Contractors who finish large plastered rooms sand the walls by hand, overhead and in dust. They need a mobile wall-sanding robot: a six-axis arm on a wheeled base that drives along a wall, sands it and takes its dust away. The buyer is an integrator who fits each machine to one customer's site, adds sensors or changes the tool, and hangs the customer's own screen on it. The tool flange, the screen mount and the supply are therefore fixed below.

Other trades may walk into the room. Floors are bare screed, the air carries plaster dust, and nothing may be anchored to the building.

The maker is a small robot builder with a machine shop. It has no moulds or press dies made for so short a run, and it assembles by hand with one hoist.

| Need | Target or limit |
|---|---|
| Yearly volume | 20 |
| Wall sanded from one standing place | 0.3 to 2.7 m above the floor |
| Width covered in one pass | at least 750 mm |
| Push of each sanding surface on the wall | 10 to 40 N |
| Wall out of true under the tool | 15 mm |
| Payload at the flange | 20 kg, 6 kg of it free for the integrator |
| Tool flange | ISO 9409-1-50-4-M6 |
| Screen mount | VESA 100 |
| Machine's supply | 48 V, 8 kW |
| Site's supply | one 230 V, 16 A socket |
| Sanding before a stop for power | 1.5 h |
| Travel | 0.4 m/s, also sideways |
| Floor out of level under the base | 15 mm |
| Openings on the way | 1,100 wide, 2,100 high |
| Mass | 700 kg at most |
| Stability | no tipping at full reach with payload |
| Dust | class M extraction |
| People | stop distance to ISO 13855 |

---

**What the wall asks of the machine**

1. **Four small discs in a row.** One 210 mm disc needs four passes for the 750 mm width. One pad of that width would bridge every hollow. Four 210 mm discs at 232 pitch cover 840 mm and follow the wall separately. Three strips of 22 mm would stay between them if the row moved square to its length, so it works slanted by 35°.

2. **Springs set the push, not the arm.** A push of 16 N at 1.1 m is 18 N m at the elbow, 4% of that joint's rating, and would be lost in its friction. Each head therefore slides 20 mm on two 10 mm rods. Two springs of 0.5 N/mm are pressed 16 mm at rest and 36 mm at full travel: 16 to 36 N a head. A rubber joint lets each pad tilt. At 36 N, friction of 0.6 and a mean radius of 76 mm, a disc takes 1.6 N m; its gear motor gives 2.5.

3. **The arm stands high.** With the row slanted, its top disc reaches 390 above the wrist, so 2.7 m puts the wrist at 2,310. From the chassis, the shoulder would be at 752 and the wrist 1,684 away, with the wall 1.2 m from the turning axis. The arm spans 690 + 872 = 1,562. With its foot at 1,180 the shoulder is at 1,722 and the distance falls to about 870. The cabinet below holds battery, drives and extractor.

**Six axes with 20 kg on the end**

4. **Drives.** The payload's centre is taken 150 in front of the flange. Estimated link masses are 14 kg (upper arm), 22 (elbow with drives) and 18 (forearm and wrist).

| Axis | Needs, N m | Motor and reducer give, N m |
|---|---|---|
| J1 | 155 kg m² × 1.57 rad/s² = 243 | 472 |
| J2 | 9.81 × (20 × 1.83 + 18 × 1.39 + 22 × 0.72 + 14 × 0.33) = 805 | 923 |
| J3 | 9.81 × (20 × 1.14 + 18 × 0.70 + 22 × 0.08) = 365 | 412 |
| J4, J5 | 20 × 9.81 × 0.268, plus the wrist body = 55 | 82, 86 |
| J6 | 20 kg up to 90 mm off its axis | 18 |

   J1 to J3 have cycloidal reducers, whose main bearings carry the links. J4 to J6 have strain-wave units with crossed-roller bearings. J1 and J4 are hollow, with the motor beside the axis on a spur pair, so cables pass through the middle. J5 and J6 motors lie in the wrist housing and drive by belts.

5. **Links.** The upper arm's waist is 90 high and 68 thick with walls of 9 to 12. It sees about 530 N m, or 10 MPa. The forearm tube, 78 outside and 64 inside, sees 215 N m, or 8 MPa. Stiffness and casting set these walls, not strength. Both are A356; the turret is ductile iron and the foot grey iron, where mass helps.

**Standing still without anchors**

6. **Jacks for work, wheels for travel.** Weight, swing and the J2 ramp overturn the stretched arm with an estimated 1,360 N m. On wheels 305 from the centre, 550 kg hold 550 × 9.81 × 0.305 = 1,650 N m, and less when a castor swivels inward. Jacks at 350 hold 1,890. The loaded pair carries 5,400 / 2 + 1,360 / 0.7 = 4.6 kN, 2.3 kN a jack; with the arm out over a corner, one jack carries about 2.6, against 5. They reach the floor after 30 of their 60 stroke, leaving 30 for 15 of slope and 10 of the drive wheels' droop. The drives hold J1 to J3 to 60°/s.

7. **Two steered drive wheels on one diagonal, castors on the other.** Plain differential drive would have to turn before moving along a wall. Sprung mounts let the drive wheels follow dips of 10.

**Power, dust and people**

8. **A battery with an inverter.** The socket gives 3.7 kW. Sanding takes about 4: extractor 2.4, spindles 0.8, electronics 0.5, and the arm. A 48 V, 150 Ah battery carries the work and the socket recharges it. Even at full load, 2.4 + 2.5 for the arm + 1.3 + 0.5 = 6.7 kW stays below 8.

9. **Dust.** Each head's spigot slides in a tee as it floats. The hose enters at the middle of the dust line, so no pipe carries more than two heads: 40 l/s through a 37 bore is 37 m/s. Filtered fans keep the cabinet above room pressure.

10. **People.** Two floor scanners at opposite corners guard 2,350 of reach + 1,440 of approach in 0.9 s + 1,160 for their low beam + 100 = 5.05 m. A stop ramps the drives down and sets the brakes, then cuts torque.

**Cables that live with the arm**

11. Motor leads rise through a 44 bore tube in J1. Those of J3 to J6 cross the shoulder and elbow in 34 mm conduits, and the wrist's pass J4 in a standing liner. Connectors at foot, elbow and forearm let a link be changed. The tool's lead has a coil in the rear hose and is clamped twice, so each span keeps its own slack.

**Making twenty a year**

- Foot, turret, upper arm, elbow, forearm, wrist housing: cored sand castings with 1.5° of draft and 3 of machining stock. Pilots centre the links and diamond pins clock them.
- Frame: S235 box section and plate, welded; post threads are drilled afterwards from a jig.
- Panels and roof: 1.5 sheet; sill: 3 sheet; laser-cut and bent where needed. Slots and shims absorb weld distortion.
- Belt covers, elbow cap, conduit fittings, shrouds and dust tees: PA12 printed from powder, without moulds.
- Gears, shafts and flanges: turned; gears are hobbed.
- Tool plates: laser-cut aluminium, drilled or milled where they locate.
- Bought: servos, reducers, bearings, slides, pads, wheels, jacks, battery, extractor, scanners and electrics.

**Assembly and service**

1. Weld and coat the frame; fit gear tray, extractor, battery, inverter, wheels, jacks, floor scanners and sill.
2. Fit masts, roof and side panels, and shim the panels.
3. Join foot, J1 reducer and turret on the bench; hoist them on.
4. Add the shoulder drive and upper arm, then the elbow with its forearm.
5. Couple the wrist's connector outside the forearm, feed it in and bolt the wrist on.
6. Close the covers, fit tool and heads, then end panels, shelf, screens and hoses.

The dust bin pulls out at the rear, and filter mats change from outside.

**Check against the brief**

| Target | Verdict |
|---|---|
| 0.3 to 2.7 m | Lower end met, 0.22 m with the row upright. Slanted, it reaches 1.5 × 232 × (1 − cos 35°) = 63 less each way, which still meets it at 0.29. The slanted strokes are worked out to 2,098 at the wrist + 348 × cos 35° + 105 = 2.49 m; on them and above, lead and hose slack is to be tested. The upper end isn't shown yet: the links reach the 2,310 that it needs at the wrist, about 870 of their 1,562 from the shoulder, but the strokes from 2.49 to 2.7 m must be worked out before release |
| Width 750 mm | Met, 780. With the row square to its stroke it would be 840, but in four bands. Slanted by 35°, it covers 3 × 232 × cos 35° + 210 = 780 without gaps. As its ends then step by 3 × 232 × sin 35° = 399, these passes run along the wall, not up it; lead and hose slack on them is to be tested |
| Push 10 to 40 N | Met, 16 to 36 |
| Wall 15 mm | Met, 20 |
| Payload 20 kg, 6 free | 20 kg met: held within the ratings above, with peak torque for the ramps of J2 and J3. 6 are free only if the tool weighs no more than 14; to be weighed |
| Flange, VESA 100 | Met: four M6 on a 50 circle round a 31.5 recess; clearance holes for M4 at 100 × 100 |
| 48 V, 8 kW; 16 A socket | Met: 6.7 of 8 kW at full load; 3.1 of the socket's 3.7 kW charge the battery |
| 1.5 h of sanding | 7.2 kWh / 4 kW = 1.8 h less losses; to be tested |
| 0.4 m/s, sideways | Met, 0.5 |
| Floor 15 mm | Met with the drive wheels lifted clear: 60 − 30 to the floor − 10 of droop = 20 |
| Opening 1,100 wide | Met, about 995 over the scanner ears |
| Opening 2,100 high | Met, 2,047 to the top of the mast's scanner; the screen ends at 1,916, and the arm as drawn at 1,180 + 542 + 190 = 1,912. A mast 450 taller would miss it with 2,497 and, as it carries the screen, couldn't come off. A folded pose of the arm for travel, below 2,100, is to be tested. The scanner's view past the arm from this height has to be worked out; the model doesn't show it |
| 700 kg | Estimated 550, perhaps 620; to be weighed |
| No tipping | Met by these estimates, 1,890 against 1,360 N m with the drive wheels lifted clear. A wheel's 800 N spring that still pushed would take up to 800 × 0.655 = 520 off and leave only 1,370. The jacks therefore have 60 of stroke, which lifts both clear on a floor 15 out of level: 30 to the floor + 15 of slope + 10 of droop = 55 |
| Class M | Met by the extractor |
| ISO 13855 | Field sized; stopping time to be tested |

Weak spots accepted: a 900 mm door is too narrow. J2 and J3 hold the stretched arm at about 88% of their rating; their ramps add 115 kg m² × 1.57 rad/s² = 180 N m at J2 and 35 × 1.57 = 55 at J3, which takes both over their rating for a moment but leaves them far below their peaks of 2,700 and 1,029. The shoulder conduit is 345 long where J2's range needs 342. Those 3 leave nothing for cutting and fitting, so this one stays open: the conduit must become longer or J2's range smaller. The scanners miss a strip of 65 at the front, which is too narrow to stand in. Under the shelf they miss 165 from the rear panel, which would take a boot set sideways, so a sill 100 deep below the dust bin, between the rear jacks, cuts it to 65.

design.py (build123d, millimetres) builds the pieces and their assembly, and ends with product, the parts list, where each made piece names the folder of its shop programs. Its other words: bodies: what moves as one, the first standing still; joins: how the copies of a body hold; joints: a tree, each at 0 in the pose drawn; stops: copies that meet at the end of a range; couples: gears, screws, belts and cables; rolls: how it runs on the floor; springs: their two ends; cables: drawn only; order: each copy with the way it comes from, and how far; show: about six seconds of the product at work; along: threaded on before the wire is fixed; yearly: how many are made in a year; spec: the ratings, loads, sizes and flows of such a product; drives: what moves each axis; tools: tool points with their payload. Part 1 of 7:

FILE: design.py
"""Wall-sanding robot: a six-axis arm with four floating sanding heads, on a wheeled cabinet."""
import math
from bisect import bisect
from functools import cache
from itertools import accumulate
from typing import NamedTuple

from build123d import *


# ---------------------------------------------------------------- Axes and pose
FOOT_Z = 1180                         # underside of the foot above the floor
J2_X, J2_Z = 195, 542                 # shoulder axis from the foot's centre
UPPER_ARM, ELBOW_OFFSET, FOREARM, FLANGE_X = 690, 170, 855, 118
J2_POSE, J3_POSE = 14.5, 87.5         # upper arm below level; forearm from the upper arm's line
J5_POSE = -(J2_POSE + J3_POSE)        # the flange faces the wall
DRAFT, STOCK = 1.5, 3                 # castings: degrees; machining stock a side
SLOPE = math.tan(math.radians(DRAFT))
SPOT_FACE = 1.5                       # cut from a cored wall under the heads of a reducer's screws
LEAD = 0.5                            # lead-in chamfer of pilots and seats
PITCH = {3: 0.5, 4: 0.7, 5: 0.8, 6: 1, 8: 1.25, 10: 1.5, 12: 1.75, 16: 2}
CLEAR = {3: 3.4, 4: 4.5, 5: 5.5, 6: 6.6, 8: 9, 10: 11, 12: 13.5, 16: 17.5}
HEAD = {3: 5.5, 4: 7, 5: 8.5, 6: 10, 8: 13, 10: 16, 12: 18, 16: 24}
TAP_DRILL = {3: 2.5, 4: 3.3, 5: 4.2, 6: 5, 8: 6.8, 10: 8.5, 12: 10.2, 16: 14}
WASHERS = {4: (4.3, 12, 1), 5: (5.3, 15, 1.2), 6: (6.4, 18, 1.6), 8: (8.4, 16, 1.6), 10: (10.5, 20, 2)}   # ISO 7093 to M6, ISO 7089 above: bore, outside, thickness
KEY = {8: (3, 1.4), 10: (3, 1.4), 14: (5, 2.3), 19: (6, 2.8), 22: (6, 2.8), 35: (6, 2.8)}  # shaft: DIN 6885 width, depth in the hub; keys are h9, the hubs' keyways D10


class Servo(NamedTuple):
    square: float
    pilot: float
    circle: float
    screw: int
    shaft: int
    reach: float
    length: float
    flange: float
    watts: int
    torque: float
    grams: int


class Cycloid(NamedTuple):
    outside: float
    pilot: float
    length: float
    flange: tuple       # front and back, behind the output face
    circle: float
    screw: int
    carrier: float
    out_circle: float
    out_screw: int
    ratio: float
    grams: int


# Catalogue sizes of the servos (IEC metric flanges) and reducers
SERVO_130 = Servo(130, 110, 145, 8, 22, 55, 215, 14, 2500, 7.96, 10500)
SERVO_100 = Servo(100, 95, 115, 8, 19, 45, 180, 12, 1500, 4.9, 6000)
SERVO_80 = Servo(80, 70, 90, 6, 19, 35, 160, 9, 1200, 3.82, 3900)
SERVO_60 = Servo(60, 50, 70, 5, 14, 30, 118, 8, 400, 1.27, 1450)
SERVO_40 = Servo(40, 30, 46, 4, 8, 25, 96, 6, 100, 0.32, 600)
RV50 = Cycloid(222, 182, 68, (24, 44), 204, 10, 150, 118, 10, 32.5, 14600)
RV125 = Cycloid(221, 186, 80, (18, 36), 204, 10, 160, 125, 10, 145, 13900)
RV42 = Cycloid(159, 133, 65, (16, 30), 147, 6, 112, 80, 8, 141, 6300)
PILOT_DEEP, PILOT_PLAY = 4, 0.04      # how far a pilot enters its recess; its play, off the shaft
TIGHT, SNUG = 0.01, 0.006             # a bearing's seat: oversize on a shaft, k5; undersize in a housing, K7. All ball bearings have C3 clearance
CORD, GLAND_WIDE, GLAND_DEEP = 1.5, 2.1, 1.2   # O-rings of the grease rooms: squeezed 20% in a gland filled to 70%
J2_WALL, J3_WALL, OUTPUT_RING = 19, 17, 50     # the walls that the motors stand on; bore of the O-ring on an output face
HUB_DOWEL, LINK_DOWEL, WRIST_DOWEL, TOOL_DOWEL = (6, 16), (5, 16), (4, 8), (6, 12)   # diamond pins: they clock each link on its reducer or its neighbour, while a pilot centres it
DIAMOND_LAND = 1.2                    # width of the two lands on a diamond pin's head
DIAMOND_TIGHT = 0.016                 # oversize of its shank, n6 in a reamed H7 hole
GAUGE_HOLE = (4, 5)                   # one on each side of a joint: at its zero both take the pins of a setting gauge

# ---------------------------------------------------------------- Foot and turret
FOOT_SQUARE, FOOT_BASE, FOOT_BOLTS = 350, 23, 270
FOOT_R, FOOT_DECK, FOOT_NECK, FOOT_TOP, FOOT_WALL = 151, 162, 110, 178, 8
FOOT_CEILING, FOOT_BACK = 150, -175   # underside of the deck and face of the connector box
J1_FACE = FOOT_TOP - PILOT_DEEP       # output face of the J1 reducer
SKIRT_R, SKIRT_Z, DRUM_R, DRUM_Z, DRUM_TOP, TURRET_WALL = 128, 181, 150, 238, 342, 9
GEAR_ROOF = 327                       # ceiling of the J1 gear chamber
J1_MODULE, J1_PINION, J1_WHEEL, J1_GEAR_Z, J1_GEAR_WIDTH = 1.5, 30, 114, 298, 14
J1_MOTOR_X, J1_MOTOR_Z = -J1_MODULE * (J1_PINION + J1_WHEEL) / 2, 354
TUBE_D, TUBE_BORE, J1_SEAL = 50, 44, (68, 8)   # cable tube and its lip seal
J1_BEARING, J1_BEARING_Z = (60, 78, 10), 322   # 61812, which carries the top of the centre gear
J1_SEAL_Z = J1_BEARING_Z + J1_BEARING[2] + 2
SHOULDER_R, BARREL_FRONT, BARREL_BACK, UPRIGHT_HALF = 120, -74, 46, 42
OUTLET_X, OUTLET_Z = 62, 402          # where the conduit leaves the turret
CONDUIT_D, CONDUIT_GRIP, FITTING_CIRCLE = 34, 16, 70
DUST_HOSE, HOSE_SPIGOT = 56, 50       # outside and bore of the dust hose, which runs behind the arm
HOLDER_FOOT, HOLDER_SPOTS, HOLDER_REACH = (44, 18, 6), [(15, 0), (-15, 0)], 215   # of the holders that carry it

# ---------------------------------------------------------------- Upper arm
OUTPUT_Y = -82                        # output faces of the J2 and J3 reducers
ARM_MID, ARM_FACE, ARM_WALL, ARM_WEB, LID_DEEP = -122, -162, 9, 18, 6
SHOULDER_HUB, SHOULDER_CUP, SHOULDER_LID = 102, 146, 174
ELBOW_HUB, ELBOW_CUP, ELBOW_LID = 75, 102, 126
HUB_WALLS = (14, 10)                  # at the shoulder, where it feeds the lid's rim and the inlet's pad as the casting freezes, and at the elbow
ARM_IN, ARM_OUT, ARM_PAD = 142, 590, -163   # where the harness enters and leaves the arm; face of the pads
PLATE_X, PLATE_SIZE = 400, (196, 66)  # pale side plate
STRAPS = (262, 283, 515)

# ---------------------------------------------------------------- Elbow and forearm
ELBOW_R, ELBOW_BACK, ROLL_R, BULGE_R = 88, 20, 72, 46
GEAR_CASE, GEAR_COVER, ROLL_FRONT, J4_FACE = 80, 10, 282, 300
J4_MODULE, J4_PINION, J4_WHEEL, J4_GEAR_X, J4_GEAR_WIDTH = 1.5, 40, 56, 90, 12
J4_CENTRES = J4_MODULE * (J4_PINION + J4_WHEEL) / 2
J4_UNIT = dict(outside=142, pilot=115, boss=95, length=54, flange=16, circle=100, out_circle=128, ratio=80)   # hollow strain-wave unit, size 32, whose bearing allows 580 N m of tilt
J4_SHAFT, J4_BORE, J4_SHAFT_END, J4_BEARING = 35, 25, 280, (35, 47, 7)   # 61807
J4_END_FLOAT = 1                      # between the shaft's tip and the floor of the wave generator's bore
LINER_D, LINER_WALL, LINER_LENGTH = 22, 1, 250   # stands still, and keeps the wrist's leads off the turning shaft
LINER_BUSH = (36, 8)                  # in the reducer's slow output, carries the liner's far end
JUNCTION_X, JUNCTION_Z = 232, 250     # pad of the black junction box
TUBE_R, TUBE_WALL, TUBE_FLANGE_R, TUBE_FLANGE, TUBE_CIRCLE, TUBE_PILOT = 39, 7, 55, 16, 94, 76

# ---------------------------------------------------------------- Wrist
WRIST_BACK, CHEEK_IN, CHEEK_OUT, CHEEK_R, TAIL_X, TAIL_R, COVER_Y = -233, 46, 64, 62, -175, 56, 99
BELT_PITCH, BELT_WIDTH, J5_TEETH, J6_TEETH, J5_BELT, J6_BELT = 5, 9, 24, 20, 475, 345   # HTD 5M
J5_MOTOR_X, J6_MOTOR_X = -(J5_BELT - BELT_PITCH * J5_TEETH) / 2, -(J6_BELT - BELT_PITCH * J6_TEETH) / 2
J5_BELT_Y, J6_BELT_Y, MOTOR_PLATE = -85, 82, 6
HAND_R, NOSE_R, NOSE_X, HAND_BORE, HAND_FLOOR = 44, 42, 80, 56, -30
J5_FACE, J6_FACE = PILOT_DEEP - HAND_R, 101
J5_UNIT = dict(outside=107, pilot=85, output=67, circle=96, out_circle=42, ratio=100)   # strain-wave unit, size 25
J6_UNIT = dict(outside=79, pilot=52, output=40, circle=71, out_circle=22, ratio=80)     # strain-wave unit, size 17
CHEEK_BEARING, SHAFT_BEARING = (75, 95, 10), (10, 26, 8)   # 61815 and 6000
CHEEK_FLOAT = 1                       # room behind the 61815's outer ring, so that the reducer alone places the wrist body along J5
MITRE_MODULE, MITRE_TEETH, MITRE_BACK = 1.5, 20, 29
ISO_CIRCLE, ISO_RECESS, ISO_OUTSIDE = 50, 31.5, 63         # ISO 9409-1-50-4-M6

# ---------------------------------------------------------------- Sanding tool, from the flange's face
ADAPTER, BACK_PLATE, RAIL_X, RAIL, RAIL_HALF, CROSS_PLATE = 14, 8, 76, 30, 462, 10
HEAD_PITCH, SHROUD_D, DISC_D, FLOAT = 232, 230, 210, 20
HEADS = [HEAD_PITCH * k for k in (1.5, 0.5, -0.5, -1.5)]
RAIL_MID, RAIL_FRONT = RAIL_X + RAIL / 2, RAIL_X + RAIL
CROSS_FRONT = RAIL_FRONT + CROSS_PLATE
YOKE_X, YOKE, PAD_X, PAD, FOAM, DISC = 212, 6, 230, 17, 10, 1   # PAD: the backing plate and its foam
MOTOR_BACK, MOTOR_FRONT, MOTOR_D = CROSS_FRONT + FLOAT, YOKE_X, 80
ROD_Y, ROD_D, BUSH = 73, 10, (19, 55, 6)   # LMH10L: outside, length, flange
STANDOFFS = (76, -76, -290)
DUST_X, DUST_Y, DUST_Z, DUST_TUBE, TEE_HALF = 76, 42, -60, 40, 24   # dust line behind the rail
PAD_BOSS, PAD_JOINT = 48, 72          # the rubber ring between these diameters lets a pad tilt

# ---------------------------------------------------------------- Cabinet
CABINET_X, CABINET_Y, EAVES, SKIN = (-300, 560), 400, 1100, 1.5
CHASSIS_Z, CHASSIS, FRAME_TOP = 200, 10, 1080
BOX, BOX_HIGH, BOX_WALL, BOX_RADIUS = 50, 80, 5, 7   # welded frame
ARM_PLATE, ARM_PLATE_THICK, BEAM_X, BEARER_Y = 420, 20, 135, 90
DECK = CHASSIS_Z + CHASSIS
SHIM = 2                              # between a post and a side panel's lip: picked from 0.5 to 4, to suit the frame as welded and coated
FRAME_X, FRAME_Y = (CABINET_X[0] + SKIN + SHIM, CABINET_X[1] - SKIN - SHIM), CABINET_Y - SKIN
POST_X, POST_Y = (FRAME_X[0] + BOX / 2, FRAME_X[1] - BOX / 2), FRAME_Y - BOX / 2
RAIL_Z, MID_X = FRAME_TOP - BOX_HIGH / 2, sum(CABINET_X) / 2
PANEL_ROWS, PANEL_COLUMN, PANEL_TOP = (320, 640, 960), 12, 1090
WHEEL_X, WHEEL_Y, WHEEL_D, WHEEL_BOLTS = (-195, 355), 305, 150, 120
DROOP = 10                            # a drive wheel's spring pushes it so far down into a dip
JACK_X, JACK_Y, JACK_LIFT, JACK_STROKE = (-350, 510), 350, 30, 60   # the jacks stand at the corners, outside the wheels; JACK_LIFT: their feet above the floor for travel
FLOOR_SCANNER_SPOTS, FLOOR_SCANNER_D = ((625, 430), (-465, -440)), 112   # outside two opposite corners, so that each looks along two whole sides
SILL, SILL_DEEP, SILL_LOW, SILL_HALF, SILL_BOLTS = 3, 100, 70, 280, (-200, 0, 200)   # keeps boots out of the strip behind the rear panel that the floor scanners can't see; SILL_LOW: its lower edge above the floor
JACK_EAR, SCANNER_NECK, FLOOR_PORT = 48, 352, (80, -280)   # the chassis reaches so far round a rear jack; inner edge of the front scanner's ear
TRAY_X, TRAY, TRAY_HALF, TRAY_GAP = 160, 2.5, 340, 8   # gear tray between the two bays; TRAY_GAP: it passes so far under cross rail and beam
MAST, MAST_X, MAST_Y, MAST_TOP, REEL_POST_TOP, MAST_PLATE = 60, -220, 348, 1950, 1610, 10
SHELF_Z, SHELF_END, SHELF, SHELF_BOX, SHELF_WALL, SHELF_Y = 1045, -875, 2, 30, 4, 300
EARTH_Z, EARTH_RUN, EARTH_INSET, LUG = 280, 130, 14, 1   # height of the earth studs; from each to its screw in the chassis; a ring lug
REEL_Z, REEL_R = 1382, 177
HOSE_D, SLEEVE_D, HOSE_X, HOSE_Y, HOSE_BEND = 84, 54, -368, -445, 148

# ---------------------------------------------------------------- Frames of the links
FOOT = Pos(0, 0, FOOT_Z)
UPPER = FOOT * Pos(J2_X, 0, J2_Z) * Rot(0, J2_POSE, 0)
ELBOW = UPPER * Pos(UPPER_ARM, 0, 0) * Rot(0, J3_POSE, 0)
ROLL = ELBOW * Pos(0, 0, ELBOW_OFFSET)
WRIST = ROLL * Pos(FOREARM, 0, 0)
HAND = WRIST * Rot(0, J5_POSE, 0)
TOOL = HAND * Pos(FLANGE_X, 0, 0)


# ================================================================ Features
def top(z, x=0, y=0):
    return Plane((x, y, z), (1, 0, 0), (0, 0, 1))


def bottom(z, x=0, y=0):
    return Plane((x, y, z), (1, 0, 0), (0, 0, -1))


def near(y, x=0, z=0):
    return Plane((x, y, z), (1, 0, 0), (0, -1, 0))


def far(y, x=0, z=0):
    return Plane((x, y, z), (1, 0, 0), (0, 1, 0))


def fore(x, y=0, z=0):
    return Plane((x, y, z), (0, 1, 0), (1, 0, 0))


def aft(x, y=0, z=0):
    return Plane((x, y, z), (0, -1, 0), (-1, 0, 0))


def polar(r, degrees):
    return r * math.cos(math.radians(degrees)), r * math.sin(math.radians(degrees))


def ring(circle, count, start=None):
    """Evenly spaced spots on a bolt circle, straddling the x axis unless a start angle is given."""
    return [polar(circle / 2, (180 / count if start is None else start) + 360 * k / count) for k in range(count)]


def grid(width, height, x=0, y=0):
    return [(x + u * width / 2, y + v * height / 2) for u, v in ((1, 1), (-1, 1), (-1, -1), (1, -1))]


def outline(corners):
    """A polygon of (u, v) corners; (u, v, radius) is a rounded one."""
    with BuildSketch(mode=Mode.PRIVATE) as sketch:
        turn = sum(a[0] * b[1] - b[0] * a[1] for a, b in zip(corners, [*corners[1:], corners[0]]))
        Polygon(*[c[:2] for c in corners][::1 if turn > 0 else -1], align=None)
        for u, v, *radius in corners:
            if radius and radius[0]:
                fillet(sketch.vertices().sort_by_distance((u, v, 0))[0], radius[0])
    return sketch.face()


def rounded_box(width, height, radius, x=0, y=0):
    return outline([(*p, radius) for p in grid(width, height, x, y)])


def disc(d, x=0, y=0):
    return Face(Wire.make_circle(d / 2, top(0, x, y)))


def teardrop(r0, r1, length):
    """Two circles, at 0 and at length along u, and their tangents."""
    lean = math.degrees(math.acos((r0 - r1) / length))
    (a, b), (c, d) = polar(r0, lean), polar(r1, lean)
    return Face(Wire([Edge.make_three_point_arc((a, b), (-r0, 0), (a, -b)), Edge.make_line((a, -b), (length + c, -d)),
                      Edge.make_three_point_arc((length + c, -d), (length + r1, 0), (length + c, d)), Edge.make_line((length + c, d), (a, b))]))


def pierced(shape, *openings):
    return Face(shape.outer_wire(), [*shape.inner_wires(), *(o.outer_wire() for o in openings)])


def with_holes(shape, *sets):
    """A flat blank with those of its holes that the laser cuts."""
    return pierced(shape, *(disc(h.d, u, v) for h in sets for u, v in h.spots))


def slot(length, width, x=0, y=0):
    return Pos(x - (length - width) / 2, y) * teardrop(width / 2, width / 2, length - width)


def upright_slot(length, width, x=0, y=0):
    return Pos(x, y) * Rot(0, 0, 90) * slot(length, width)


def prism(plane, shape, start, end, mode=Mode.ADD):
    """Extrudes a sketch along the plane's normal."""
    return extrude(plane.offset(start) * shape, abs(end - start), dir=plane.z_dir * math.copysign(1, end - start), mode=mode)


def drafted(shape, front, back, plane=near(0), edge=0):
    """A sketch on a parting plane, drawn both ways with draft; edge rounds its two rims."""
    with BuildPart(mode=Mode.PRIVATE) as part:
        for way in (front, -back):
            if way:
                extrude(plane * shape, way, taper=DRAFT)
        if edge:
            ends = part.faces().filter_by(plane).sort_by(Axis(plane.origin, plane.z_dir))
            fillet([e for face, way in ((ends[-1], front), (ends[0], back)) if way for e in face.edges()], edge)
    return part.part


def softened(plane, shape, start, end, edge, mode=Mode.ADD):
    """An extrusion whose far rim is rounded."""
    with BuildPart(mode=Mode.PRIVATE) as part:
        prism(plane, shape, start, end)
        fillet(part.faces().sort_by(Axis(plane.origin, plane.z_dir))[-1 if end > start else 0].edges(), edge)
    return add(part.part, mode=mode)


def keyed_bore(plane, d, start, end):
    """Cuts a bore with its keyway, which points along the plane's x."""
    width, depth = KEY[d]
    barrel(plane, d, start, end, Mode.SUBTRACT)
    prism(plane, rounded_box(d / 2 + depth, width, 0, (d / 2 + depth) / 2), start, end, Mode.SUBTRACT)


def shaft_key(plane, d, start, end):
    width, depth = KEY[d]
    prism(plane, rounded_box(width, width - 0.04, 0, d / 2 + depth - 0.2 - width / 2), start, end)


def involute(module, teeth, backlash=0.12):
    """Outline of a 20 degree spur gear, a tooth on +x."""
    pitch = module * teeth / 2
    base, tip, root = pitch * math.cos(math.radians(20)), pitch + module, pitch - 1.25 * module
    roll = lambda r: math.degrees(math.tan(a := math.acos(min(base / r, 1))) - a)
    half = lambda r: 90 / teeth - math.degrees(backlash / 2 / pitch) + roll(pitch) - roll(r)
    low, edges = pitch - 0.9 * module, []
    foot = half(low) + math.degrees(0.14 * module / root)
    for k in range(teeth):
        at = lambda r, angle: polar(r, 360 * k / teeth + angle)
        edges += [Edge.make_line(at(root, -foot), at(low, -half(low))), Edge.make_three_point_arc(*(at(r, -half(r)) for r in (low, pitch, tip))),
                  Edge.make_line(at(tip, -half(tip)), at(tip, half(tip))), Edge.make_three_point_arc(*(at(r, half(r)) for r in (tip, pitch, low))),
                  Edge.make_line(at(low, half(low)), at(root, foot)), Edge.make_line(at(root, foot), at(root, 360 / teeth - foot))]
    return Face(Wire(edges))


class Flap(NamedTuple):
    """A flange, bent up by angle along the edge from start to end, which has the sheet on its right. Its shape has x along that edge and y outward."""
    start: tuple
    end: tuple
    angle: float
    shape: Face
    flaps: tuple = ()

    def root(self):
        return Pos(*self.start) * Rot(0, 0, math.degrees(math.atan2(self.end[1] - self.start[1], self.end[0] - self.start[0])))


class Sheet(NamedTuple):
    plane: Plane
    shape: Face
    thickness: float
    flaps: tuple = ()
    radius: float = 0


def bent(sheet, flap):
    """The frame of one of the sheet's own flaps."""
    centre = sheet.thickness + sheet.radius if flap.angle > 0 else -sheet.radius
    return sheet.plane.location * flap.root() * Pos(0, 0, centre) * Rot(flap.angle, 0, 0) * Pos(0, 0, -centre)


def fold(sheet):
    """Adds a flat or bent sheet to the part in hand."""
    def leaf(place, shape, flaps):
        prism(Plane(place), shape, 0, sheet.thickness)
        for flap in flaps:
            root, centre = place * flap.root(), sheet.thickness + sheet.radius if flap.angle > 0 else -sheet.radius
            length, hinge = math.dist(flap.start, flap.end), root * Pos(0, 0, centre)
            edge = root * (near(0) * rounded_box(length, sheet.thickness, 0, length / 2, sheet.thickness / 2))
            revolve(edge, Axis(hinge.position, Plane(hinge).x_dir * math.copysign(1, flap.angle)), abs(flap.angle))
            leaf(hinge * Rot(flap.angle, 0, 0) * Pos(0, 0, -centre), flap.shape, flap.flaps)
    leaf(sheet.plane.location, sheet.shape, sheet.flaps)


def lip(start, end, angle, depth, *openings):
    """A plain flange; its openings have x along the bend and y outward."""
    length = math.dist(start, end)
    return Flap(start, end, angle, pierced(outline([(0, 0), (length, 0), (length, depth, 2), (0, depth, 2)]), *openings))


def barrel(plane, d, start, end, mode=Mode.ADD):
    return prism(plane, disc(d), start, end, mode)


def turned(plane, profile, mode=Mode.ADD):
    """Revolves a profile of (radius, height) corners about the plane's normal."""
    return revolve(Plane(plane.origin, plane.x_dir, -plane.y_dir) * outline(profile), Axis(plane.origin, plane.z_dir), mode=mode)


def block(x, y, z, radius=0, mode=Mode.ADD):
    """A box between the (from, to) pairs, its upright edges rounded."""
    return prism(top(0), rounded_box(abs(x[1] - x[0]), abs(y[1] - y[0]), radius, sum(x) / 2, sum(y) / 2), *z, mode)


class Holes(NamedTuple):
    """Holes into a face. kind: "plain", "tap" or "ream"; sink: diameter and depth of a counterbore; bevel: diameter of a countersink."""
    face: Plane
    spots: list
    d: float
    depth: float
    kind: str = "plain"
    through: bool = True
    sink: tuple = ()
    bevel: float = 0

    def drilled(self):
        """Diameter and depth of the drill."""
        if self.kind == "tap":
            return TAP_DRILL[self.d], self.depth + (0 if self.through else 3 * PITCH[self.d])
        return (self.d - 0.2, self.depth + (0 if self.through else 0.5)) if self.kind == "ream" else (self.d, self.depth)

    def seats(self, *places, lift=0):
        """Where the heads of the screws bear, on each of the piece's copies."""
        return [place * self.face.location * Pos(u, v, lift - (self.sink[1] if self.sink else 0)) for place in places or [Pos()] for u, v in self.spots]

    def threads(self):
        mouths = [self.face.origin + self.face.x_dir * u + self.face.y_dir * v for u, v in self.spots]
        return [{"male": False, "d": self.d, "pitch": PITCH[self.d], "from": tuple(p), "to": tuple(p - self.face.z_dir * self.depth)} for p in mouths]


class Seat(NamedTuple):
    """A machined round recess; lead: the chamfer at its mouth, which lies so far below the face."""
    face: Plane
    d: float
    depth: float
    lead: float = 0
    mouth: float = 0


def tapped(face, spots, size, depth, through=False):
    return Holes(face, spots, size, depth, "tap", through)


def passing(face, spots, size, depth, sink=0):
    return Holes(face, spots, CLEAR[size], depth, sink=(HEAD[size] + 1.5, sink) if sink else ())


def reamed(face, spots, d, depth, through=False):
    return Holes(face, spots, d, depth, "ream", through)


def dowelled(face, spots, dowel):
    """Reamed holes that take half of a dowel."""
    return reamed(face, spots, dowel[0], dowel[1] / 2 + 0.5)


def gauge_hole(face):
    return reamed(face, [(0, 0)], *GAUGE_HOLE)


def gland(face, d):
    """The step round a pilot of that diameter, in which an O-ring lies."""
    return Seat(face, d + 2 * GLAND_WIDE, GLAND_DEEP)


def machine(*features):
    """Cuts holes and seats from the part in hand."""
    for f in features:
        r = f.d / 2
        if isinstance(f, Seat):
            mouth = [(r + f.lead, 0), *([(r + f.lead, -f.mouth)] if f.mouth else []), (r, -f.mouth - f.lead)] if f.lead else [(r, 0)]
            turned(f.face, [(0, 0), *mouth, (r, -f.depth), (0, -f.depth)], Mode.SUBTRACT)
            continue
        drill, deep = f.drilled()
        mouth = [(f.sink[0] / 2, 0), (f.sink[0] / 2, -f.sink[1]), (r, -f.sink[1])] if f.sink else [(f.bevel / 2, 0), (r, r - f.bevel / 2)] if f.bevel else [(r, 0)]
        pilot = [(drill / 2, -f.depth), (drill / 2, -deep)] if deep > f.depth else []
        cutter = turned(f.face, [(0, 0), *mouth, (r, -f.depth), *pilot, (0, -deep - (0 if f.through else 0.182 * drill))], Mode.PRIVATE)
        add([Pos(f.face.x_dir * u + f.face.y_dir * v) * cutter for u, v in f.spots], mode=Mode.SUBTRACT)


def slice_at(x, y0, y1, z0, z1, n, slope=1.5 * SLOPE):
    """The outline across X at x, widest at z = 0. n: 2 an ellipse, 6 nearly square. Both halves lean in by slope, the draft."""
    y, half, edges = (y0 + y1) / 2, (y1 - y0) / 2, []
    for high in (z1, z0):
        lean = min(slope * abs(high), 0.6 * half)
        turns = [k * math.pi / 400 for k in range(401)]
        rise = [abs(math.sin(t)) ** (2 / n) if 0 < k < 400 else 0 for k, t in enumerate(turns)]
        fine = [Vector(x, y + (half - lean * r) * math.copysign(abs(math.cos(t)) ** (2 / n), math.cos(t)), high * r) for t, r in zip(turns, rise)]
        run = [0, *accumulate((b - a).length for a, b in zip(fine, fine[1:]))]
        spots = [(bisect(run, s := run[-1] * k / 16) - 1, s) for k in range(1, 16)]
        points = [fine[0], *(fine[i] + (fine[i + 1] - fine[i]) * ((s - run[i]) / (run[i + 1] - run[i])) for i, s in spots), fine[-1]]
        ways = [Vector(0, -lean, way * high).normalized() * (run[-1] / 16) for way in (1, -1)]
        edges.append(Edge.make_spline(points, ways, parameters=list(range(17)), scale=False))
    return Wire(edges)


def even(rows, count):
    """Rows at even steps, on curves that pass through the given ones and never overshoot them."""
    steps = [b[0] - a[0] for a, b in zip(rows, rows[1:])]
    rates = [[(v - u) / h for u, v in zip(a, b)] for a, b, h in zip(rows, rows[1:], steps)]
    slopes = [rates[0], *([2 * p * q / (p + q) if p * q > 0 else 0 for p, q in zip(a, b)] for a, b in zip(rates, rates[1:])), rates[-1]]
    for i in range(count):
        s, k = i * sum(steps) / (count - 1), 0
        while k < len(steps) - 1 and s > steps[k]:
            s, k = s - steps[k], k + 1
        t, h = s / steps[k], steps[k]
        yield [(1 + 2 * t) * (1 - t) ** 2 * a + t * (1 - t) ** 2 * h * p + t * t * (3 - 2 * t) * b + t * t * (t - 1) * h * q
               for a, b, p, q in zip(rows[k], rows[k + 1], slopes[k], slopes[k + 1])]


def flowing(plane, rows, wall=0, count=18):
    """A smooth loft along the plane's x through rows of (x, y0, y1, z0, z1, n), less a wall all round."""
    inset = [(x, y0 + wall, y1 - wall, z0 + wall, z1 - wall, n) for x, y0, y1, z0, z1, n in rows]
    return Solid.make_loft([plane * slice_at(*row) for row in even(inset, count)])


# ================================================================ Foot
FOOT_BOX = aft(FOOT_BACK, 0, 92)
FOOT_WINDOW = rounded_box(76, 88, 8)   # behind the connector plate
FOOT_BOLT_HOLES = passing(top(FOOT_BASE), grid(FOOT_BOLTS, FOOT_BOLTS), 16, FOOT_BASE, 1)
FOOT_TOOLING = Holes(bottom(-STOCK), grid(200, 322), 9, FOOT_BASE + STOCK)   # holds the casting on the mill
FOOT_DOWELS = reamed(bottom(0), [(161, 95), (-161, -95)], 10, 14)
FOOT_DOWEL_HOLE, FOOT_SLOT_PLAY = FOOT_DOWELS._replace(spots=FOOT_DOWELS.spots[:1]), 3   # one dowel places the foot; the other clocks it, in an H7 slot that points at the first
FOOT_DOWEL_SLOT = Plane(FOOT_DOWELS.spots[1], FOOT_DOWELS.spots[0], (0, 0, 1)) * slot(FOOT_DOWELS.d + FOOT_SLOT_PLAY, FOOT_DOWELS.d)
FOOT_RING = passing(bottom(FOOT_CEILING), ring(RV50.out_circle, 10), RV50.out_screw, J1_FACE - FOOT_CEILING, SPOT_FACE)
FOOT_PILOT, FOOT_TUBE_SEAT = Seat(top(FOOT_TOP), RV50.carrier, PILOT_DEEP, LEAD), Seat(top(J1_FACE), 64, 3)
FOOT_PLATE_HOLES = tapped(FOOT_BOX, grid(104, 60), 5, 10)
FOOT_CLOCK, FOOT_ZERO = dowelled(top(J1_FACE), [(RV50.out_circle / 2, 0)], HUB_DOWEL), gauge_hole(near(-FOOT_NECK, 0, FOOT_TOP - 7))


def foot_body():
    with BuildPart() as foot:
        add(drafted(rounded_box(FOOT_SQUARE, FOOT_SQUARE, 38), FOOT_BASE, 0, top(0), 3))
        turned(top(0), [(0, 10), (171, 10), (170, 30), (FOOT_R + 2.5, 70, 110), (FOOT_R, FOOT_DECK, 6), (FOOT_NECK, FOOT_DECK, 4), (FOOT_NECK - 0.5, FOOT_TOP), (0, FOOT_TOP)])
        prism(FOOT_BOX, outline([(-61, -88), (61, -88), (58, 60, 8), (-58, 60, 8)]), 0, -60)
        add(drafted(rounded_box(38, 26, 4, FOOT_BACK + 20), DRUM_Z - 4 - 140, 0, top(140), 3))   # J1 stop block
    return foot.part


def foot_room():
    with BuildPart() as room:
        turned(top(0), [(0, 0), (FOOT_R + 3, 0), (FOOT_R + 3, 36, 20), (FOOT_R + 2 - FOOT_WALL, 66, 100), (FOOT_R - FOOT_WALL, FOOT_CEILING, 8), (TUBE_BORE / 2 + 2, FOOT_CEILING, 3),
                        (TUBE_BORE / 2 + 2, FOOT_TOP + STOCK), (0, FOOT_TOP + STOCK)])
        prism(FOOT_BOX, FOOT_WINDOW, 0, -60)
    return room.part


def make_foot():
    with BuildPart() as foot:
        add(foot_body())
        add(foot_room(), mode=Mode.SUBTRACT)
        prism(FOOT_DOWELS.face, FOOT_DOWEL_SLOT, 0, -FOOT_DOWELS.depth, Mode.SUBTRACT)
        machine(FOOT_BOLT_HOLES, FOOT_TOOLING, FOOT_DOWEL_HOLE, FOOT_PILOT, FOOT_TUBE_SEAT, FOOT_RING, FOOT_PLATE_HOLES, FOOT_CLOCK, FOOT_ZERO)
    return foot.part


# ================================================================ Turret
FITTING_SPOTS = [polar(FITTING_CIRCLE / 2, angle) for angle in (60, 120, 240, 300)]
NOSE = 56                             # radius of the drum's nose, seen from above
DRUM_ROWS = [(0, 5, 160), (3, 1.5, 172), (10, 0, 187), (26, 0, 208), (60, 0, 230), (92, 0, 242), (100, 1.5, 243), (104, 5, 241)]   # height, inset, reach of the nose
CHAMBER_ROWS = [(12, 14, 162), (17, 10, 180), (30, 9, 199), (58, 9, 219), (GEAR_ROOF - DRUM_Z - 5, 10, 229), (GEAR_ROOF - DRUM_Z, 14, 226)]
UPRIGHT = [(-56, 332), (J2_X - 103, J2_Z + 52), (J2_X + 112, J2_Z - 20), (287, 432, 150), (254, 352, 150), (228, 252, 66), (146, DRUM_Z + 2.5), (146, 332)]
UPRIGHT_ROOM = [(-36, 346, 4), (97, 580), (J2_X, J2_Z), (296, 510), (277, 436, 100), (240, 346, 6)]
UPRIGHT_WINDOW = outline([(22, 358, 12), (18, 398, 14), (50, 450, 20), (120, 398, 18), (120, 358, 12)])   # on the far side
TURRET_OUTLET = near(-UPRIGHT_HALF, OUTLET_X, OUTLET_Z)
TURRET_OUTLET_HOLES = tapped(TURRET_OUTLET, FITTING_SPOTS, 5, TURRET_WALL, True)
TURRET_UNDER, J1_FLANGE = bottom(SKIRT_Z), J1_FACE + RV50.flange[1]
TURRET_J1_SEATS = [Seat(TURRET_UNDER, RV50.outside + 4, J1_FLANGE - SKIRT_Z), Seat(TURRET_UNDER, RV50.pilot, 71, LEAD, J1_FLANGE - SKIRT_Z + GLAND_DEEP)]
TURRET_BEARING_SEAT, TURRET_SEAL_SEAT = Seat(bottom(J1_BEARING_Z - 1), J1_BEARING[1] - SNUG, J1_BEARING[2] + 2, LEAD, 1), Seat(bottom(J1_SEAL_Z - 1), J1_SEAL[0], J1_SEAL[1] + 1)
TURRET_J1_HOLES = tapped(bottom(J1_FLANGE), ring(RV50.circle, 8), RV50.screw, 22)
GREASE_PORTS = [(0, 134), (0, -134)]
TURRET_FILLS, TURRET_DRAINS = tapped(top(DRUM_TOP - 3), GREASE_PORTS, 8, 18, True), tapped(bottom(DRUM_Z + 3), GREASE_PORTS, 8, 16, True)
TURRET_TOOLING = Holes(near(-UPRIGHT_HALF), [(150, 372), (232, 392), (62, 474)], 9, 2 * UPRIGHT_HALF)   # holds the casting on the mill
TURRET_PAD = top(J1_MOTOR_Z, J1_MOTOR_X)
TURRET_PAD_SEATS = [Seat(TURRET_PAD, SERVO_100.pilot, 6, LEAD, GLAND_DEEP), Seat(TURRET_PAD, 54, J1_MOTOR_Z - GEAR_ROOF + 5)]
TURRET_PAD_HOLES = tapped(TURRET_PAD, ring(SERVO_100.circle, 4), SERVO_100.screw, 15)
TURRET_FRONT, TURRET_BACK, J2_FLANGE = near(BARREL_FRONT, J2_X, J2_Z), far(BARREL_BACK, J2_X, J2_Z), OUTPUT_Y + RV125.flange[1]
TURRET_J2_SEATS = [Seat(TURRET_FRONT, RV125.outside + 3, J2_FLANGE - BARREL_FRONT), Seat(TURRET_FRONT, RV125.pilot, 66, LEAD, J2_FLANGE - BARREL_FRONT + GLAND_DEEP)]
TURRET_J2_HOLES = tapped(near(J2_FLANGE, J2_X, J2_Z), ring(RV125.circle, 12), RV125.screw, 24)
TURRET_BACK_SEAT = Seat(TURRET_BACK, SERVO_130.pilot, J2_WALL + 1, LEAD, GLAND_DEEP)
TURRET_BACK_HOLES = tapped(TURRET_BACK, ring(SERVO_130.circle, 4), SERVO_130.screw, 12)
TURRET_BACK_PORT = tapped(TURRET_BACK, [(0, 95)], 8, J2_WALL, True)   # drains the shoulder's grease
TURRET_GLANDS = {"J1 case": gland(bottom(J1_FLANGE), RV50.pilot), "J1 motor": gland(TURRET_PAD, SERVO_100.pilot),
                 "J2 case": gland(near(J2_FLANGE, J2_X, J2_Z), RV125.pilot), "J2 motor": gland(TURRET_BACK, SERVO_130.pilot)}
TURRET_WINDOW = Plane((70, UPRIGHT_HALF, 378), (-1, 0, 0), (0, 1, 0))
TURRET_WINDOW_HOLES = tapped(TURRET_WINDOW, [(61, -16), (-61, 0), (34, 70)], 5, TURRET_WALL, True)
TURRET_EYE = Holes(near(-8, J2_X + 4, J2_Z + 147), [(0, 0)], 14, 16)
TURRET_ZEROS = gauge_hole(near(-SKIRT_R, 0, SKIRT_Z + 14)), gauge_hole(top(J2_Z + SHOULDER_R, J2_X, -40))
TURRET_HOLDER_HOLES = tapped(far(BARREL_BACK, J2_X - 32, J2_Z - 84), HOLDER_SPOTS, 5, 10)


def crown(low, high, half=400):
    """A slab whose top and bottom fall away from the parting plane y = 0."""
    drop = half * SLOPE
    return prism(fore(0), outline([(0, low), (half, low + drop), (half, high - drop), (0, high), (-half, high - drop), (-half, low + drop)]), -half, half, Mode.PRIVATE)


def drum(rows):
    return Solid.make_loft([(top(DRUM_Z + z) * teardrop(DRUM_R - inset, NOSE - inset, nose - NOSE + inset)).outer_wire() for z, inset, nose in rows])


def grease_room(unit, servo, front, back, room, wall):
    """Core of a cycloidal joint's barrel along +y, with a print at each end."""
    seat, recess, pilot, hole = OUTPUT_Y + unit.flange[1], unit.outside / 2 + 1.5 - STOCK, unit.pilot / 2 - STOCK, servo.pilot / 2 - STOCK
    return [(0, front - 30), (recess - 1, front - 30), (recess, front - STOCK), (recess, seat - STOCK, 3), (pilot, seat - STOCK), (pilot, seat + 36), (room, seat + 36, 5),
            (room, back - wall, 5), (hole, back - wall), (hole, back + STOCK), (hole - 1, back + 30), (0, back + 30)]


@cache
def turret_body():
    with BuildPart() as turret:
        add(drum(DRUM_ROWS) & crown(DRUM_Z + 0.5, DRUM_TOP - 0.5))
        barrel(top(0), 2 * SKIRT_R, SKIRT_Z, DRUM_Z + 10)
        add(drafted(outline(UPRIGHT), UPRIGHT_HALF, UPRIGHT_HALF, edge=8))
        turned(near(0, J2_X, J2_Z), [(0, -BARREL_BACK), (SHOULDER_R - 1.2, -BARREL_BACK, 3), (SHOULDER_R, 0), (SHOULDER_R - 2, -BARREL_FRONT), (0, -BARREL_FRONT)])
        add(drafted(outline([(J1_MOTOR_X - 55, 328, 4), (J1_MOTOR_X + 54, 328), (J1_MOTOR_X + 54, J1_MOTOR_Z + 2), (J1_MOTOR_X - 55, J1_MOTOR_Z + 2)]), 54, 54))
        add(drafted(outline([(J2_X - 30, J2_Z + 108), (J2_X + 38, J2_Z + 108), (J2_X + 4, J2_Z + 190, 17)]), 8, 8, edge=2))   # lifting eye
        add(drafted(rounded_box(30, 24, 4, J2_X - 108, J2_Z + 44), 14, 14))   # boss
        add(drafted(rounded_box(14, 52, 4, 155, DRUM_Z - 18), 11, 11))        # J1 stop lug
        add(drafted(rounded_box(80, 76, 12, 0, DRUM_Z + 52), DRUM_R + 0.5, DRUM_R + 0.5))   # flats that the casting rests on in the mill
    return turret.part


@cache
def turret_room():
    """What the cores leave hollow: the gear chamber, the cable room with its windows, and the shoulder's grease room."""
    with BuildPart() as room:
        prism(near(0), outline(UPRIGHT_ROOM), TURRET_WALL - UPRIGHT_HALF, UPRIGHT_HALF - TURRET_WALL)
        barrel(near(0, J2_X, J2_Z), 2 * SHOULDER_R - 2, -50, 50, Mode.SUBTRACT)
        add(drafted(UPRIGHT_WINDOW, 0, 70))
        add(drafted(disc(52, OUTLET_X, OUTLET_Z), 70, 0))
        add(drum(CHAMBER_ROWS))
        turned(top(0), [(0, J1_BEARING_Z), (J1_BEARING[1] / 2 + 7, J1_BEARING_Z), (J1_BEARING[1] / 2 + 12, GEAR_ROOF + 1), (0, GEAR_ROOF + 1)], Mode.SUBTRACT)   # boss of the centre gear's bearing
        turned(top(0), [(0, SKIRT_Z - 30), (RV50.outside / 2 - 1, SKIRT_Z - 30), (RV50.outside / 2 - 1, J1_FLANGE - STOCK, 3),
                        (RV50.pilot / 2 - STOCK, J1_FLANGE - STOCK), (RV50.pilot / 2 - STOCK, DRUM_Z + 20), (0, DRUM_Z + 20)])
        barrel(top(0), TUBE_D + 8, GEAR_ROOF - 10, DRUM_TOP + 8)
        turned(far(0, J2_X, J2_Z), grease_room(RV125, SERVO_130, BARREL_FRONT, BARREL_BACK, SHOULDER_R - 11, J2_WALL))
    return room.part


def make_turret():
    with BuildPart() as turret:
        add(turret_body())
        add(turret_room(), mode=Mode.SUBTRACT)
        prism(TURRET_PAD, rounded_box(113, 112, 0), 0, 10, Mode.SUBTRACT)
        machine(*TURRET_J1_SEATS, TURRET_BEARING_SEAT, TURRET_SEAL_SEAT, TURRET_J1_HOLES, TURRET_FILLS, TURRET_DRAINS, *TURRET_PAD_SEATS, TURRET_PAD_HOLES, TURRET_TOOLING,
                *TURRET_J2_SEATS, TURRET_J2_HOLES, TURRET_BACK_SEAT, TURRET_BACK_HOLES, TURRET_BACK_PORT, *TURRET_GLANDS.values(), TURRET_EYE, TURRET_OUTLET_HOLES, TURRET_WINDOW_HOLES,
                *TURRET_ZEROS, TURRET_HOLDER_HOLES)
    return turret.part


# ================================================================ Upper arm
ARM_ROWS = [(x, -half, half, -back, front, 6) for x, half, back, front in
            [(20, 92, 36, 36), (90, 78, 36, 37), (200, 58, 35, 37), (300, 48, 33, 36), (400, 45, 32, 36), (500, 45, 33, 36), (600, 54, 35, 37), (UPPER_ARM - 10, 66, 36, 36)]]
ARM_HUBS = [(0, SHOULDER_HUB, SHOULDER_CUP, SHOULDER_LID, RV125, 12), (UPPER_ARM, ELBOW_HUB, ELBOW_CUP, ELBOW_LID, RV42, 10)]   # x, radius, cup, lid, reducer, bolts
ARM_BOSS, ARM_FLOOR = OUTPUT_Y + PILOT_DEEP, OUTPUT_Y - ARM_WEB
ARM_PILOTS = [Seat(far(ARM_BOSS, x), unit.carrier, PILOT_DEEP, LEAD) for x, _, _, _, unit, _ in ARM_HUBS]
ARM_LID_SEATS = [Seat(near(ARM_FACE, x), lid, LID_DEEP) for x, _, _, lid, _, _ in ARM_HUBS]
ARM_LID_HOLES = [tapped(near(ARM_FACE + LID_DEEP, x), ring((cup + lid) / 2, 6, 0 if x == 0 else 30), 4, 10, True) for x, _, cup, lid, _, _ in ARM_HUBS]
ARM_BOLT_HOLES = [Holes(near(ARM_FLOOR - 1, x), ring(unit.out_circle, bolts), CLEAR[unit.out_screw], ARM_WEB + 1, sink=(WASHERS[unit.out_screw][1] + 0.5, 1)) for x, _, _, _, unit, bolts in ARM_HUBS]
ARM_GLANDS = [gland(far(OUTPUT_Y, x), OUTPUT_RING) for x, *_ in ARM_HUBS]
ARM_PORTS = tapped(near(ARM_FLOOR - 1), [(0, 0), (UPPER_ARM, 0)], 10, 9, True)   # grease ports
ARM_INLET_HOLES = tapped(near(ARM_PAD, ARM_IN), FITTING_SPOTS, 5, 20, True)
ARM_BOX_HOLES = tapped(near(ARM_PAD, ARM_OUT - 26), [(0, 20), (0, -20)], 5, 20, True)
ARM_PLATE_HOLES = tapped(near(ARM_PAD, PLATE_X), [*grid(PLATE_SIZE[0] - 18, PLATE_SIZE[1] - 18), (0, PLATE_SIZE[1] / 2 - 9), (0, 9 - PLATE_SIZE[1] / 2)], 4, 20, True)
ARM_PADS = [disc(88, ARM_IN), rounded_box(PLATE_SIZE[0] + 4, PLATE_SIZE[1] + 4, 8, PLATE_X), rounded_box(72, 66, 10, ARM_OUT - 4)]
ARM_WINDOWS = [disc(46, ARM_IN), rounded_box(150, 30, 12, PLATE_X), disc(36, ARM_OUT + 2)]
ARM_CLOCKS = [dowelled(far(OUTPUT_Y, x), [(unit.out_circle / 2, 0)], HUB_DOWEL) for x, _, _, _, unit, _ in ARM_HUBS]
ARM_ZEROS = gauge_hole(top(SHOULDER_HUB, 0, ARM_FLOOR + 7)), gauge_hole(bottom(-ELBOW_HUB, UPPER_ARM, ARM_FLOOR + 7))
ARM_HOLDER_SEAT = Seat(far(ARM_MID + 34, PLATE_X), 50, 3)
ARM_HOLDER_HOLES = tapped(ARM_HOLDER_SEAT.face.offset(-ARM_HOLDER_SEAT.depth), HOLDER_SPOTS, 5, ARM_WALL + 1, True)


@cache
def upper_arm_body(stock=0):
    with BuildPart() as arm:
        add(flowing(near(ARM_MID), ARM_ROWS))
        for x, r, *_ in ARM_HUBS:
            turned(far(0, x), [(0, ARM_FACE), (r - 1.2, ARM_FACE, 9), (r, ARM_MID), (r - 1, ARM_BOSS - 5, 6), (r - 9, ARM_BOSS - 5), (r - 9.2, ARM_BOSS + stock), (0, ARM_BOSS + stock)])
        for pad in ARM_PADS:
            add(drafted(pad, stock - ARM_PAD + ARM_MID - 22, 0, near(ARM_MID - 22)))
    return arm.part


@cache
def upper_arm_room():
    """One core from hub to hub, with a print in each cup and window."""
    with BuildPart() as room:
        add(flowing(near(ARM_MID), [(x, y0, y1, z0 + 3 * (x in (20, UPPER_ARM - 10)), z1 - 3, n) for x, y0, y1, z0, z1, n in ARM_ROWS], ARM_WALL))
        for (x, r, cup, *_), wall in zip(ARM_HUBS, HUB_WALLS):
            barrel(near(0, x), 2 * r - 22, 80, -ARM_FLOOR + 1, Mode.SUBTRACT)
            turned(far(0, x), [(0, ARM_FLOOR - 1), (r - wall, ARM_FLOOR - 1, 4), (r - wall, ARM_FACE + 16, 4), (cup / 2, ARM_FACE + 16), (cup / 2, ARM_FACE), (cup / 2 - 1, ARM_FACE - 28), (0, ARM_FACE - 28)])
        for window in ARM_WINDOWS:
            add(drafted(window, 48, 0, near(ARM_MID - 18)))
    return room.part


def arm_relief(x):
    """The cast hollow in the middle of a hub's web, which takes the reducer's grease."""
    return turned(far(0, x), [(0, ARM_FLOOR + 8), (20, ARM_FLOOR + 8, 3), (24, ARM_BOSS + STOCK), (0, ARM_BOSS + STOCK)], Mode.SUBTRACT)


def make_upper_arm():
    with BuildPart() as arm:
        add(upper_arm_body())
        add(upper_arm_room(), mode=Mode.SUBTRACT)
        for x, *_ in ARM_HUBS:
            arm_relief(x)
        machine(*ARM_PILOTS, *ARM_GLANDS, *ARM_LID_SEATS, *ARM_LID_HOLES, *ARM_BOLT_HOLES, ARM_PORTS, ARM_INLET_HOLES, ARM_BOX_HOLES, ARM_PLATE_HOLES,
                *ARM_CLOCKS, *ARM_ZEROS, ARM_HOLDER_SEAT, ARM_HOLDER_HOLES)
    return arm.part


# ================================================================ Elbow housing
NECK = [(0, 0), (74, -34), (150, 76, 70), (232, 104, 20), (250, 160), (GEAR_CASE + 4, 160), (GEAR_CASE + 4, 88, 10), (0, 82)]
NECK_POCKET = outline([(93, 22, 6), (144, 88, 5), (98, 88, 6), (72, 72, 4), (88, 46, 40)])   # on the far side
NECK_FRONT, NECK_BACK = 52, 18
ELBOW_FRONT, ELBOW_REAR, J3_FLANGE = near(BARREL_FRONT), far(ELBOW_BACK), OUTPUT_Y + RV42.flange[1]
ELBOW_J3_SEATS = [Seat(ELBOW_FRONT, RV42.outside + 3, J3_FLANGE - BARREL_FRONT), Seat(ELBOW_FRONT, RV42.pilot, 60, LEAD, J3_FLANGE - BARREL_FRONT + GLAND_DEEP)]
ELBOW_J3_HOLES = tapped(near(J3_FLANGE), ring(RV42.circle, 12), RV42.screw, 18)
ELBOW_MOTOR_SEAT = Seat(ELBOW_REAR, SERVO_80.pilot, J3_WALL + 1, 0.3, GLAND_DEEP)
ELBOW_MOTOR_HOLES = tapped(ELBOW_REAR, ring(SERVO_80.circle, 4), SERVO_80.screw, 11.5)
ELBOW_PORTS = tapped(ELBOW_REAR, [(52, 0), (0, 52)], 8, J3_WALL, True)   # vent and drain of the elbow's grease
ELBOW_GLANDS = {"J3 case": gland(near(J3_FLANGE), RV42.pilot), "J3 motor": gland(ELBOW_REAR, SERVO_80.pilot)}
ELBOW_TOOLING = Holes(near(-NECK_FRONT), [(118, 76), (101, 52)], 9, 13)   # holds the casting on the mill
ELBOW_EYE = Holes(near(-9, 148, ELBOW_OFFSET + 117), [(0, 0)], 8, 18)   # for the sling that lifts the elbow
ELBOW_NOSE, ELBOW_CASE, J4_BACK = fore(ROLL_FRONT, 0, ELBOW_OFFSET), aft(GEAR_CASE, 0, ELBOW_OFFSET), J4_FACE - J4_UNIT["length"]

ELBOW_J4_SEAT = Seat(ELBOW_NOSE, J4_UNIT["pilot"], ROLL_FRONT - J4_BACK, LEAD)
J4_WALL = 12
ELBOW_J4_HOLES = passing(fore(J4_BACK, 0, ELBOW_OFFSET), ring(J4_UNIT["circle"], 8), 5, J4_WALL)
ELBOW_SPOT_FACES = Holes(aft(J4_BACK - J4_WALL - SPOT_FACE, 0, ELBOW_OFFSET), ring(90, len(ELBOW_J4_HOLES.spots)), 20, SPOT_FACE)   # set inward of their screws, so that the cutter passes the gear case's mouth
GEAR_COVER_SPOTS = [polar(64.5, a) for a in (20, 160, 235, 305)] + [(38, J4_CENTRES + 8), (-38, J4_CENTRES + 8)]
ELBOW_COVER_HOLES = tapped(ELBOW_CASE, GEAR_COVER_SPOTS, 5, 12)
ELBOW_DOWELS = reamed(ELBOW_CASE, [polar(64.5, -15), polar(64.5, 195)], 5, 8)
ELBOW_PAD = top(JUNCTION_Z, JUNCTION_X)
ELBOW_PAD_HOLES = tapped(ELBOW_PAD, grid(56, 56), 4, 8)
ELBOW_ZEROS = gauge_hole(bottom(-ELBOW_R, 0, -40)), gauge_hole(near(1 - ROLL_R, ROLL_FRONT - 16, ELBOW_OFFSET))
ELBOW_HOLDER_HOLES = tapped(Plane((-62, ELBOW_BACK, 0), (0, 0, 1), (0, 1, 0)), HOLDER_SPOTS, 5, 10)


def gear_case(inset=0):
    """Outline of the J4 gear case about the forearm's axis."""
    return Rot(0, 0, 90) * teardrop(ROLL_R - inset, BULGE_R - inset, J4_CENTRES)


@cache
def elbow_body():
    with BuildPart() as elbow:
        turned(near(0), [(0, -ELBOW_BACK), (ELBOW_R - 0.6, -ELBOW_BACK, 6), (ELBOW_R, 0), (ELBOW_R - 1.6, -BARREL_FRONT), (0, -BARREL_FRONT)])
        turned(fore(0, 0, ELBOW_OFFSET), [(0, GEAR_CASE + 6), (ROLL_R - 1, GEAR_CASE + 6), (ROLL_R - 1, ROLL_FRONT), (0, ROLL_FRONT)])
        loft([fore(x, 0, ELBOW_OFFSET) * gear_case(inset) for x, inset in ((GEAR_CASE, 0), (114, 0), (124, 6), (128, 18))], ruled=True)
        add(drafted(outline(NECK), NECK_FRONT, NECK_BACK, edge=6))
        add(drafted(rounded_box(80, 40, 2, JUNCTION_X, JUNCTION_Z - 16.5), 38, 38))   # pad of the junction box
        add(drafted(rounded_box(18, 70, 5, 148, ELBOW_OFFSET + 92), 9, 9, edge=2))    # lifting lug
        add(drafted(rounded_box(18, 34, 4, 216, ELBOW_OFFSET - 74), 10, 10))          # boss
    return elbow.part


@cache
def elbow_room():
    with BuildPart() as room:
        turned(far(0), grease_room(RV42, SERVO_80, BARREL_FRONT, ELBOW_BACK, ELBOW_R - 10, J3_WALL))
        pilot, wall = J4_UNIT["pilot"] / 2 - STOCK, ELBOW_SPOT_FACES.face.origin.X
        turned(fore(0, 0, ELBOW_OFFSET), [(0, GEAR_CASE - 30), (57, GEAR_CASE - 30), (57, 112, 10), (ROLL_R - 9, 126, 10), (ROLL_R - 9, wall, 6), (25, wall),
                                          (25, J4_BACK + STOCK), (pilot, J4_BACK + STOCK), (pilot, ROLL_FRONT + 30), (0, ROLL_FRONT + 30)])
        prism(fore(0, 0, ELBOW_OFFSET), Rot(0, 0, 90) * teardrop(42, 33.5, J4_CENTRES), GEAR_CASE - 30, 110)
        add(drafted(NECK_POCKET, 0, 76, near(12 - NECK_FRONT)))
    return room.part


def make_elbow_housing():
    with BuildPart() as elbow:
        add(elbow_body())
        add(elbow_room(), mode=Mode.SUBTRACT)
        prism(ELBOW_PAD, rounded_box(90, 90, 0), 0, 5, Mode.SUBTRACT)
        machine(*ELBOW_J3_SEATS, ELBOW_J3_HOLES, ELBOW_MOTOR_SEAT, ELBOW_MOTOR_HOLES, ELBOW_PORTS, *ELBOW_GLANDS.values(), ELBOW_TOOLING, ELBOW_EYE,
                ELBOW_J4_SEAT, ELBOW_SPOT_FACES, ELBOW_J4_HOLES, ELBOW_COVER_HOLES, ELBOW_DOWELS, ELBOW_PAD_HOLES, *ELBOW_ZEROS, ELBOW_HOLDER_HOLES)
    return elbow.part


# ================================================================ Forearm
FOREARM_REAR, FOREARM_END = J4_FACE, FOREARM + WRIST_BACK
FOREARM_OUTSIDE = [(ROLL_R - 2, FOREARM_REAR), (ROLL_R - 2, 320, 8), (TUBE_R, 350, 36), (TUBE_R, FOREARM_END - TUBE_FLANGE), (TUBE_FLANGE_R, FOREARM_END - TUBE_FLANGE), (TUBE_FLANGE_R, FOREARM_END)]
FOREARM_BORE = [(42, FOREARM_REAR + PILOT_DEEP), (42, 324, 10), (TUBE_R - TUBE_WALL, 342, 20), (TUBE_R - TUBE_WALL, FOREARM_END + PILOT_DEEP - 1)]
FOREARM_SEAT = Seat(aft(FOREARM_REAR), J4_UNIT["boss"], PILOT_DEEP, LEAD)
FOREARM_REAR_HOLES = tapped(aft(FOREARM_REAR), ring(J4_UNIT["out_circle"], 12), 5, 11)
FOREARM_CLOCKS = dowelled(aft(FOREARM_REAR), [(0, J4_UNIT["out_circle"] / 2)], LINK_DOWEL), dowelled(fore(FOREARM_END), [(0, TUBE_CIRCLE / 2)], LINK_DOWEL)
FOREARM_ZERO = gauge_hole(near(2 - ROLL_R, FOREARM_REAR + 8))
FOREARM_HOLDER_HOLES = tapped(Plane((510, *polar(TUBE_R, 20)), (1, 0, 0), (0, *polar(1, 20))), HOLDER_SPOTS, 5, TUBE_WALL + 0.5, True)
FOREARM_END_HOLES = passing(fore(FOREARM_END), ring(TUBE_CIRCLE, 6, 0), 6, TUBE_FLANGE)
FOREARM_SPIGOT = [((TUBE_PILOT - PILOT_PLAY) / 2, FOREARM_END), ((TUBE_PILOT - PILOT_PLAY) / 2, FOREARM_END + PILOT_DEEP - 1 - LEAD), (TUBE_PILOT / 2 - LEAD, FOREARM_END + PILOT_DEEP - 1)]


def make_forearm():
    with BuildPart() as forearm:
        turned(fore(0), [*FOREARM_OUTSIDE, *FOREARM_SPIGOT, *FOREARM_BORE[::-1], (42, FOREARM_REAR)])
        machine(FOREARM_SEAT, FOREARM_REAR_HOLES, FOREARM_END_HOLES, *FOREARM_CLOCKS, FOREARM_ZERO, FOREARM_HOLDER_HOLES)
    return forearm.part


# ================================================================ Wrist housing
FORK_ROOT = -66                       # lets the wrist body swing 135 degrees each way
WRIST_NEAR, WRIST_FAR, WRIST_REAR = near(-CHEEK_OUT), far(CHEEK_OUT), aft(WRIST_BACK)
WRIST_ROOM = outline([(-221, -21, 20), (-202, -45, 20), (-122, -45, 8), (-99.5, -23, 4), (-99.5, 23, 4), (-122, 45, 8), (-202, 45, 20), (-221, 21, 20)])
J5_WINDOW = outline([(-218, -17, 3), (-210.5, -33, 3), (-144.5, -33, 3), (-144.5, 33, 3), (-210.5, 33, 3), (-218, 17, 3)])
J6_WINDOW = outline([(-145, -22, 3), (-101, -22, 3), (-101, 21.5), (-110, 30, 3), (-145, 30, 3)])
J5_SLOTS, J6_SLOTS = grid(20, 80), grid(58, 20)
COVER_SPOTS = [(-139, 48), (-139, -48), (-52, 51), (-52, -51)]
WRIST_J5_SEAT = Seat(WRIST_NEAR, J5_UNIT["pilot"], CHEEK_OUT - CHEEK_IN + 1, LEAD)
WRIST_J5_HOLES = tapped(WRIST_NEAR, ring(J5_UNIT["circle"], 8), 5, 12)
WRIST_BEARING_SEATS = [Seat(WRIST_FAR, CHEEK_BEARING[1] - SNUG, CHEEK_BEARING[2] + 2 + CHEEK_FLOAT, LEAD), Seat(WRIST_FAR, CHEEK_BEARING[1] - 6, CHEEK_OUT - CHEEK_IN + 1)]
WRIST_PLATE_HOLES = [tapped(near(-CHEEK_OUT, J5_MOTOR_X), J5_SLOTS, 4, 12, True), tapped(far(CHEEK_OUT, J6_MOTOR_X), J6_SLOTS, 4, 10)]
WRIST_COVER_HOLES = [tapped(side, COVER_SPOTS, 4, 10) for side in (WRIST_NEAR, WRIST_FAR)]
WRIST_REAR_SEAT = Seat(WRIST_REAR, TUBE_PILOT, PILOT_DEEP, LEAD)
WRIST_REAR_HOLES = tapped(WRIST_REAR, ring(TUBE_CIRCLE, 6, 0), 6, 11)
WRIST_CLOCK, WRIST_ZERO = dowelled(WRIST_REAR, FOREARM_CLOCKS[1].spots, LINK_DOWEL), gauge_hole(top(CHEEK_R, 0, -(CHEEK_IN + CHEEK_OUT) / 2))
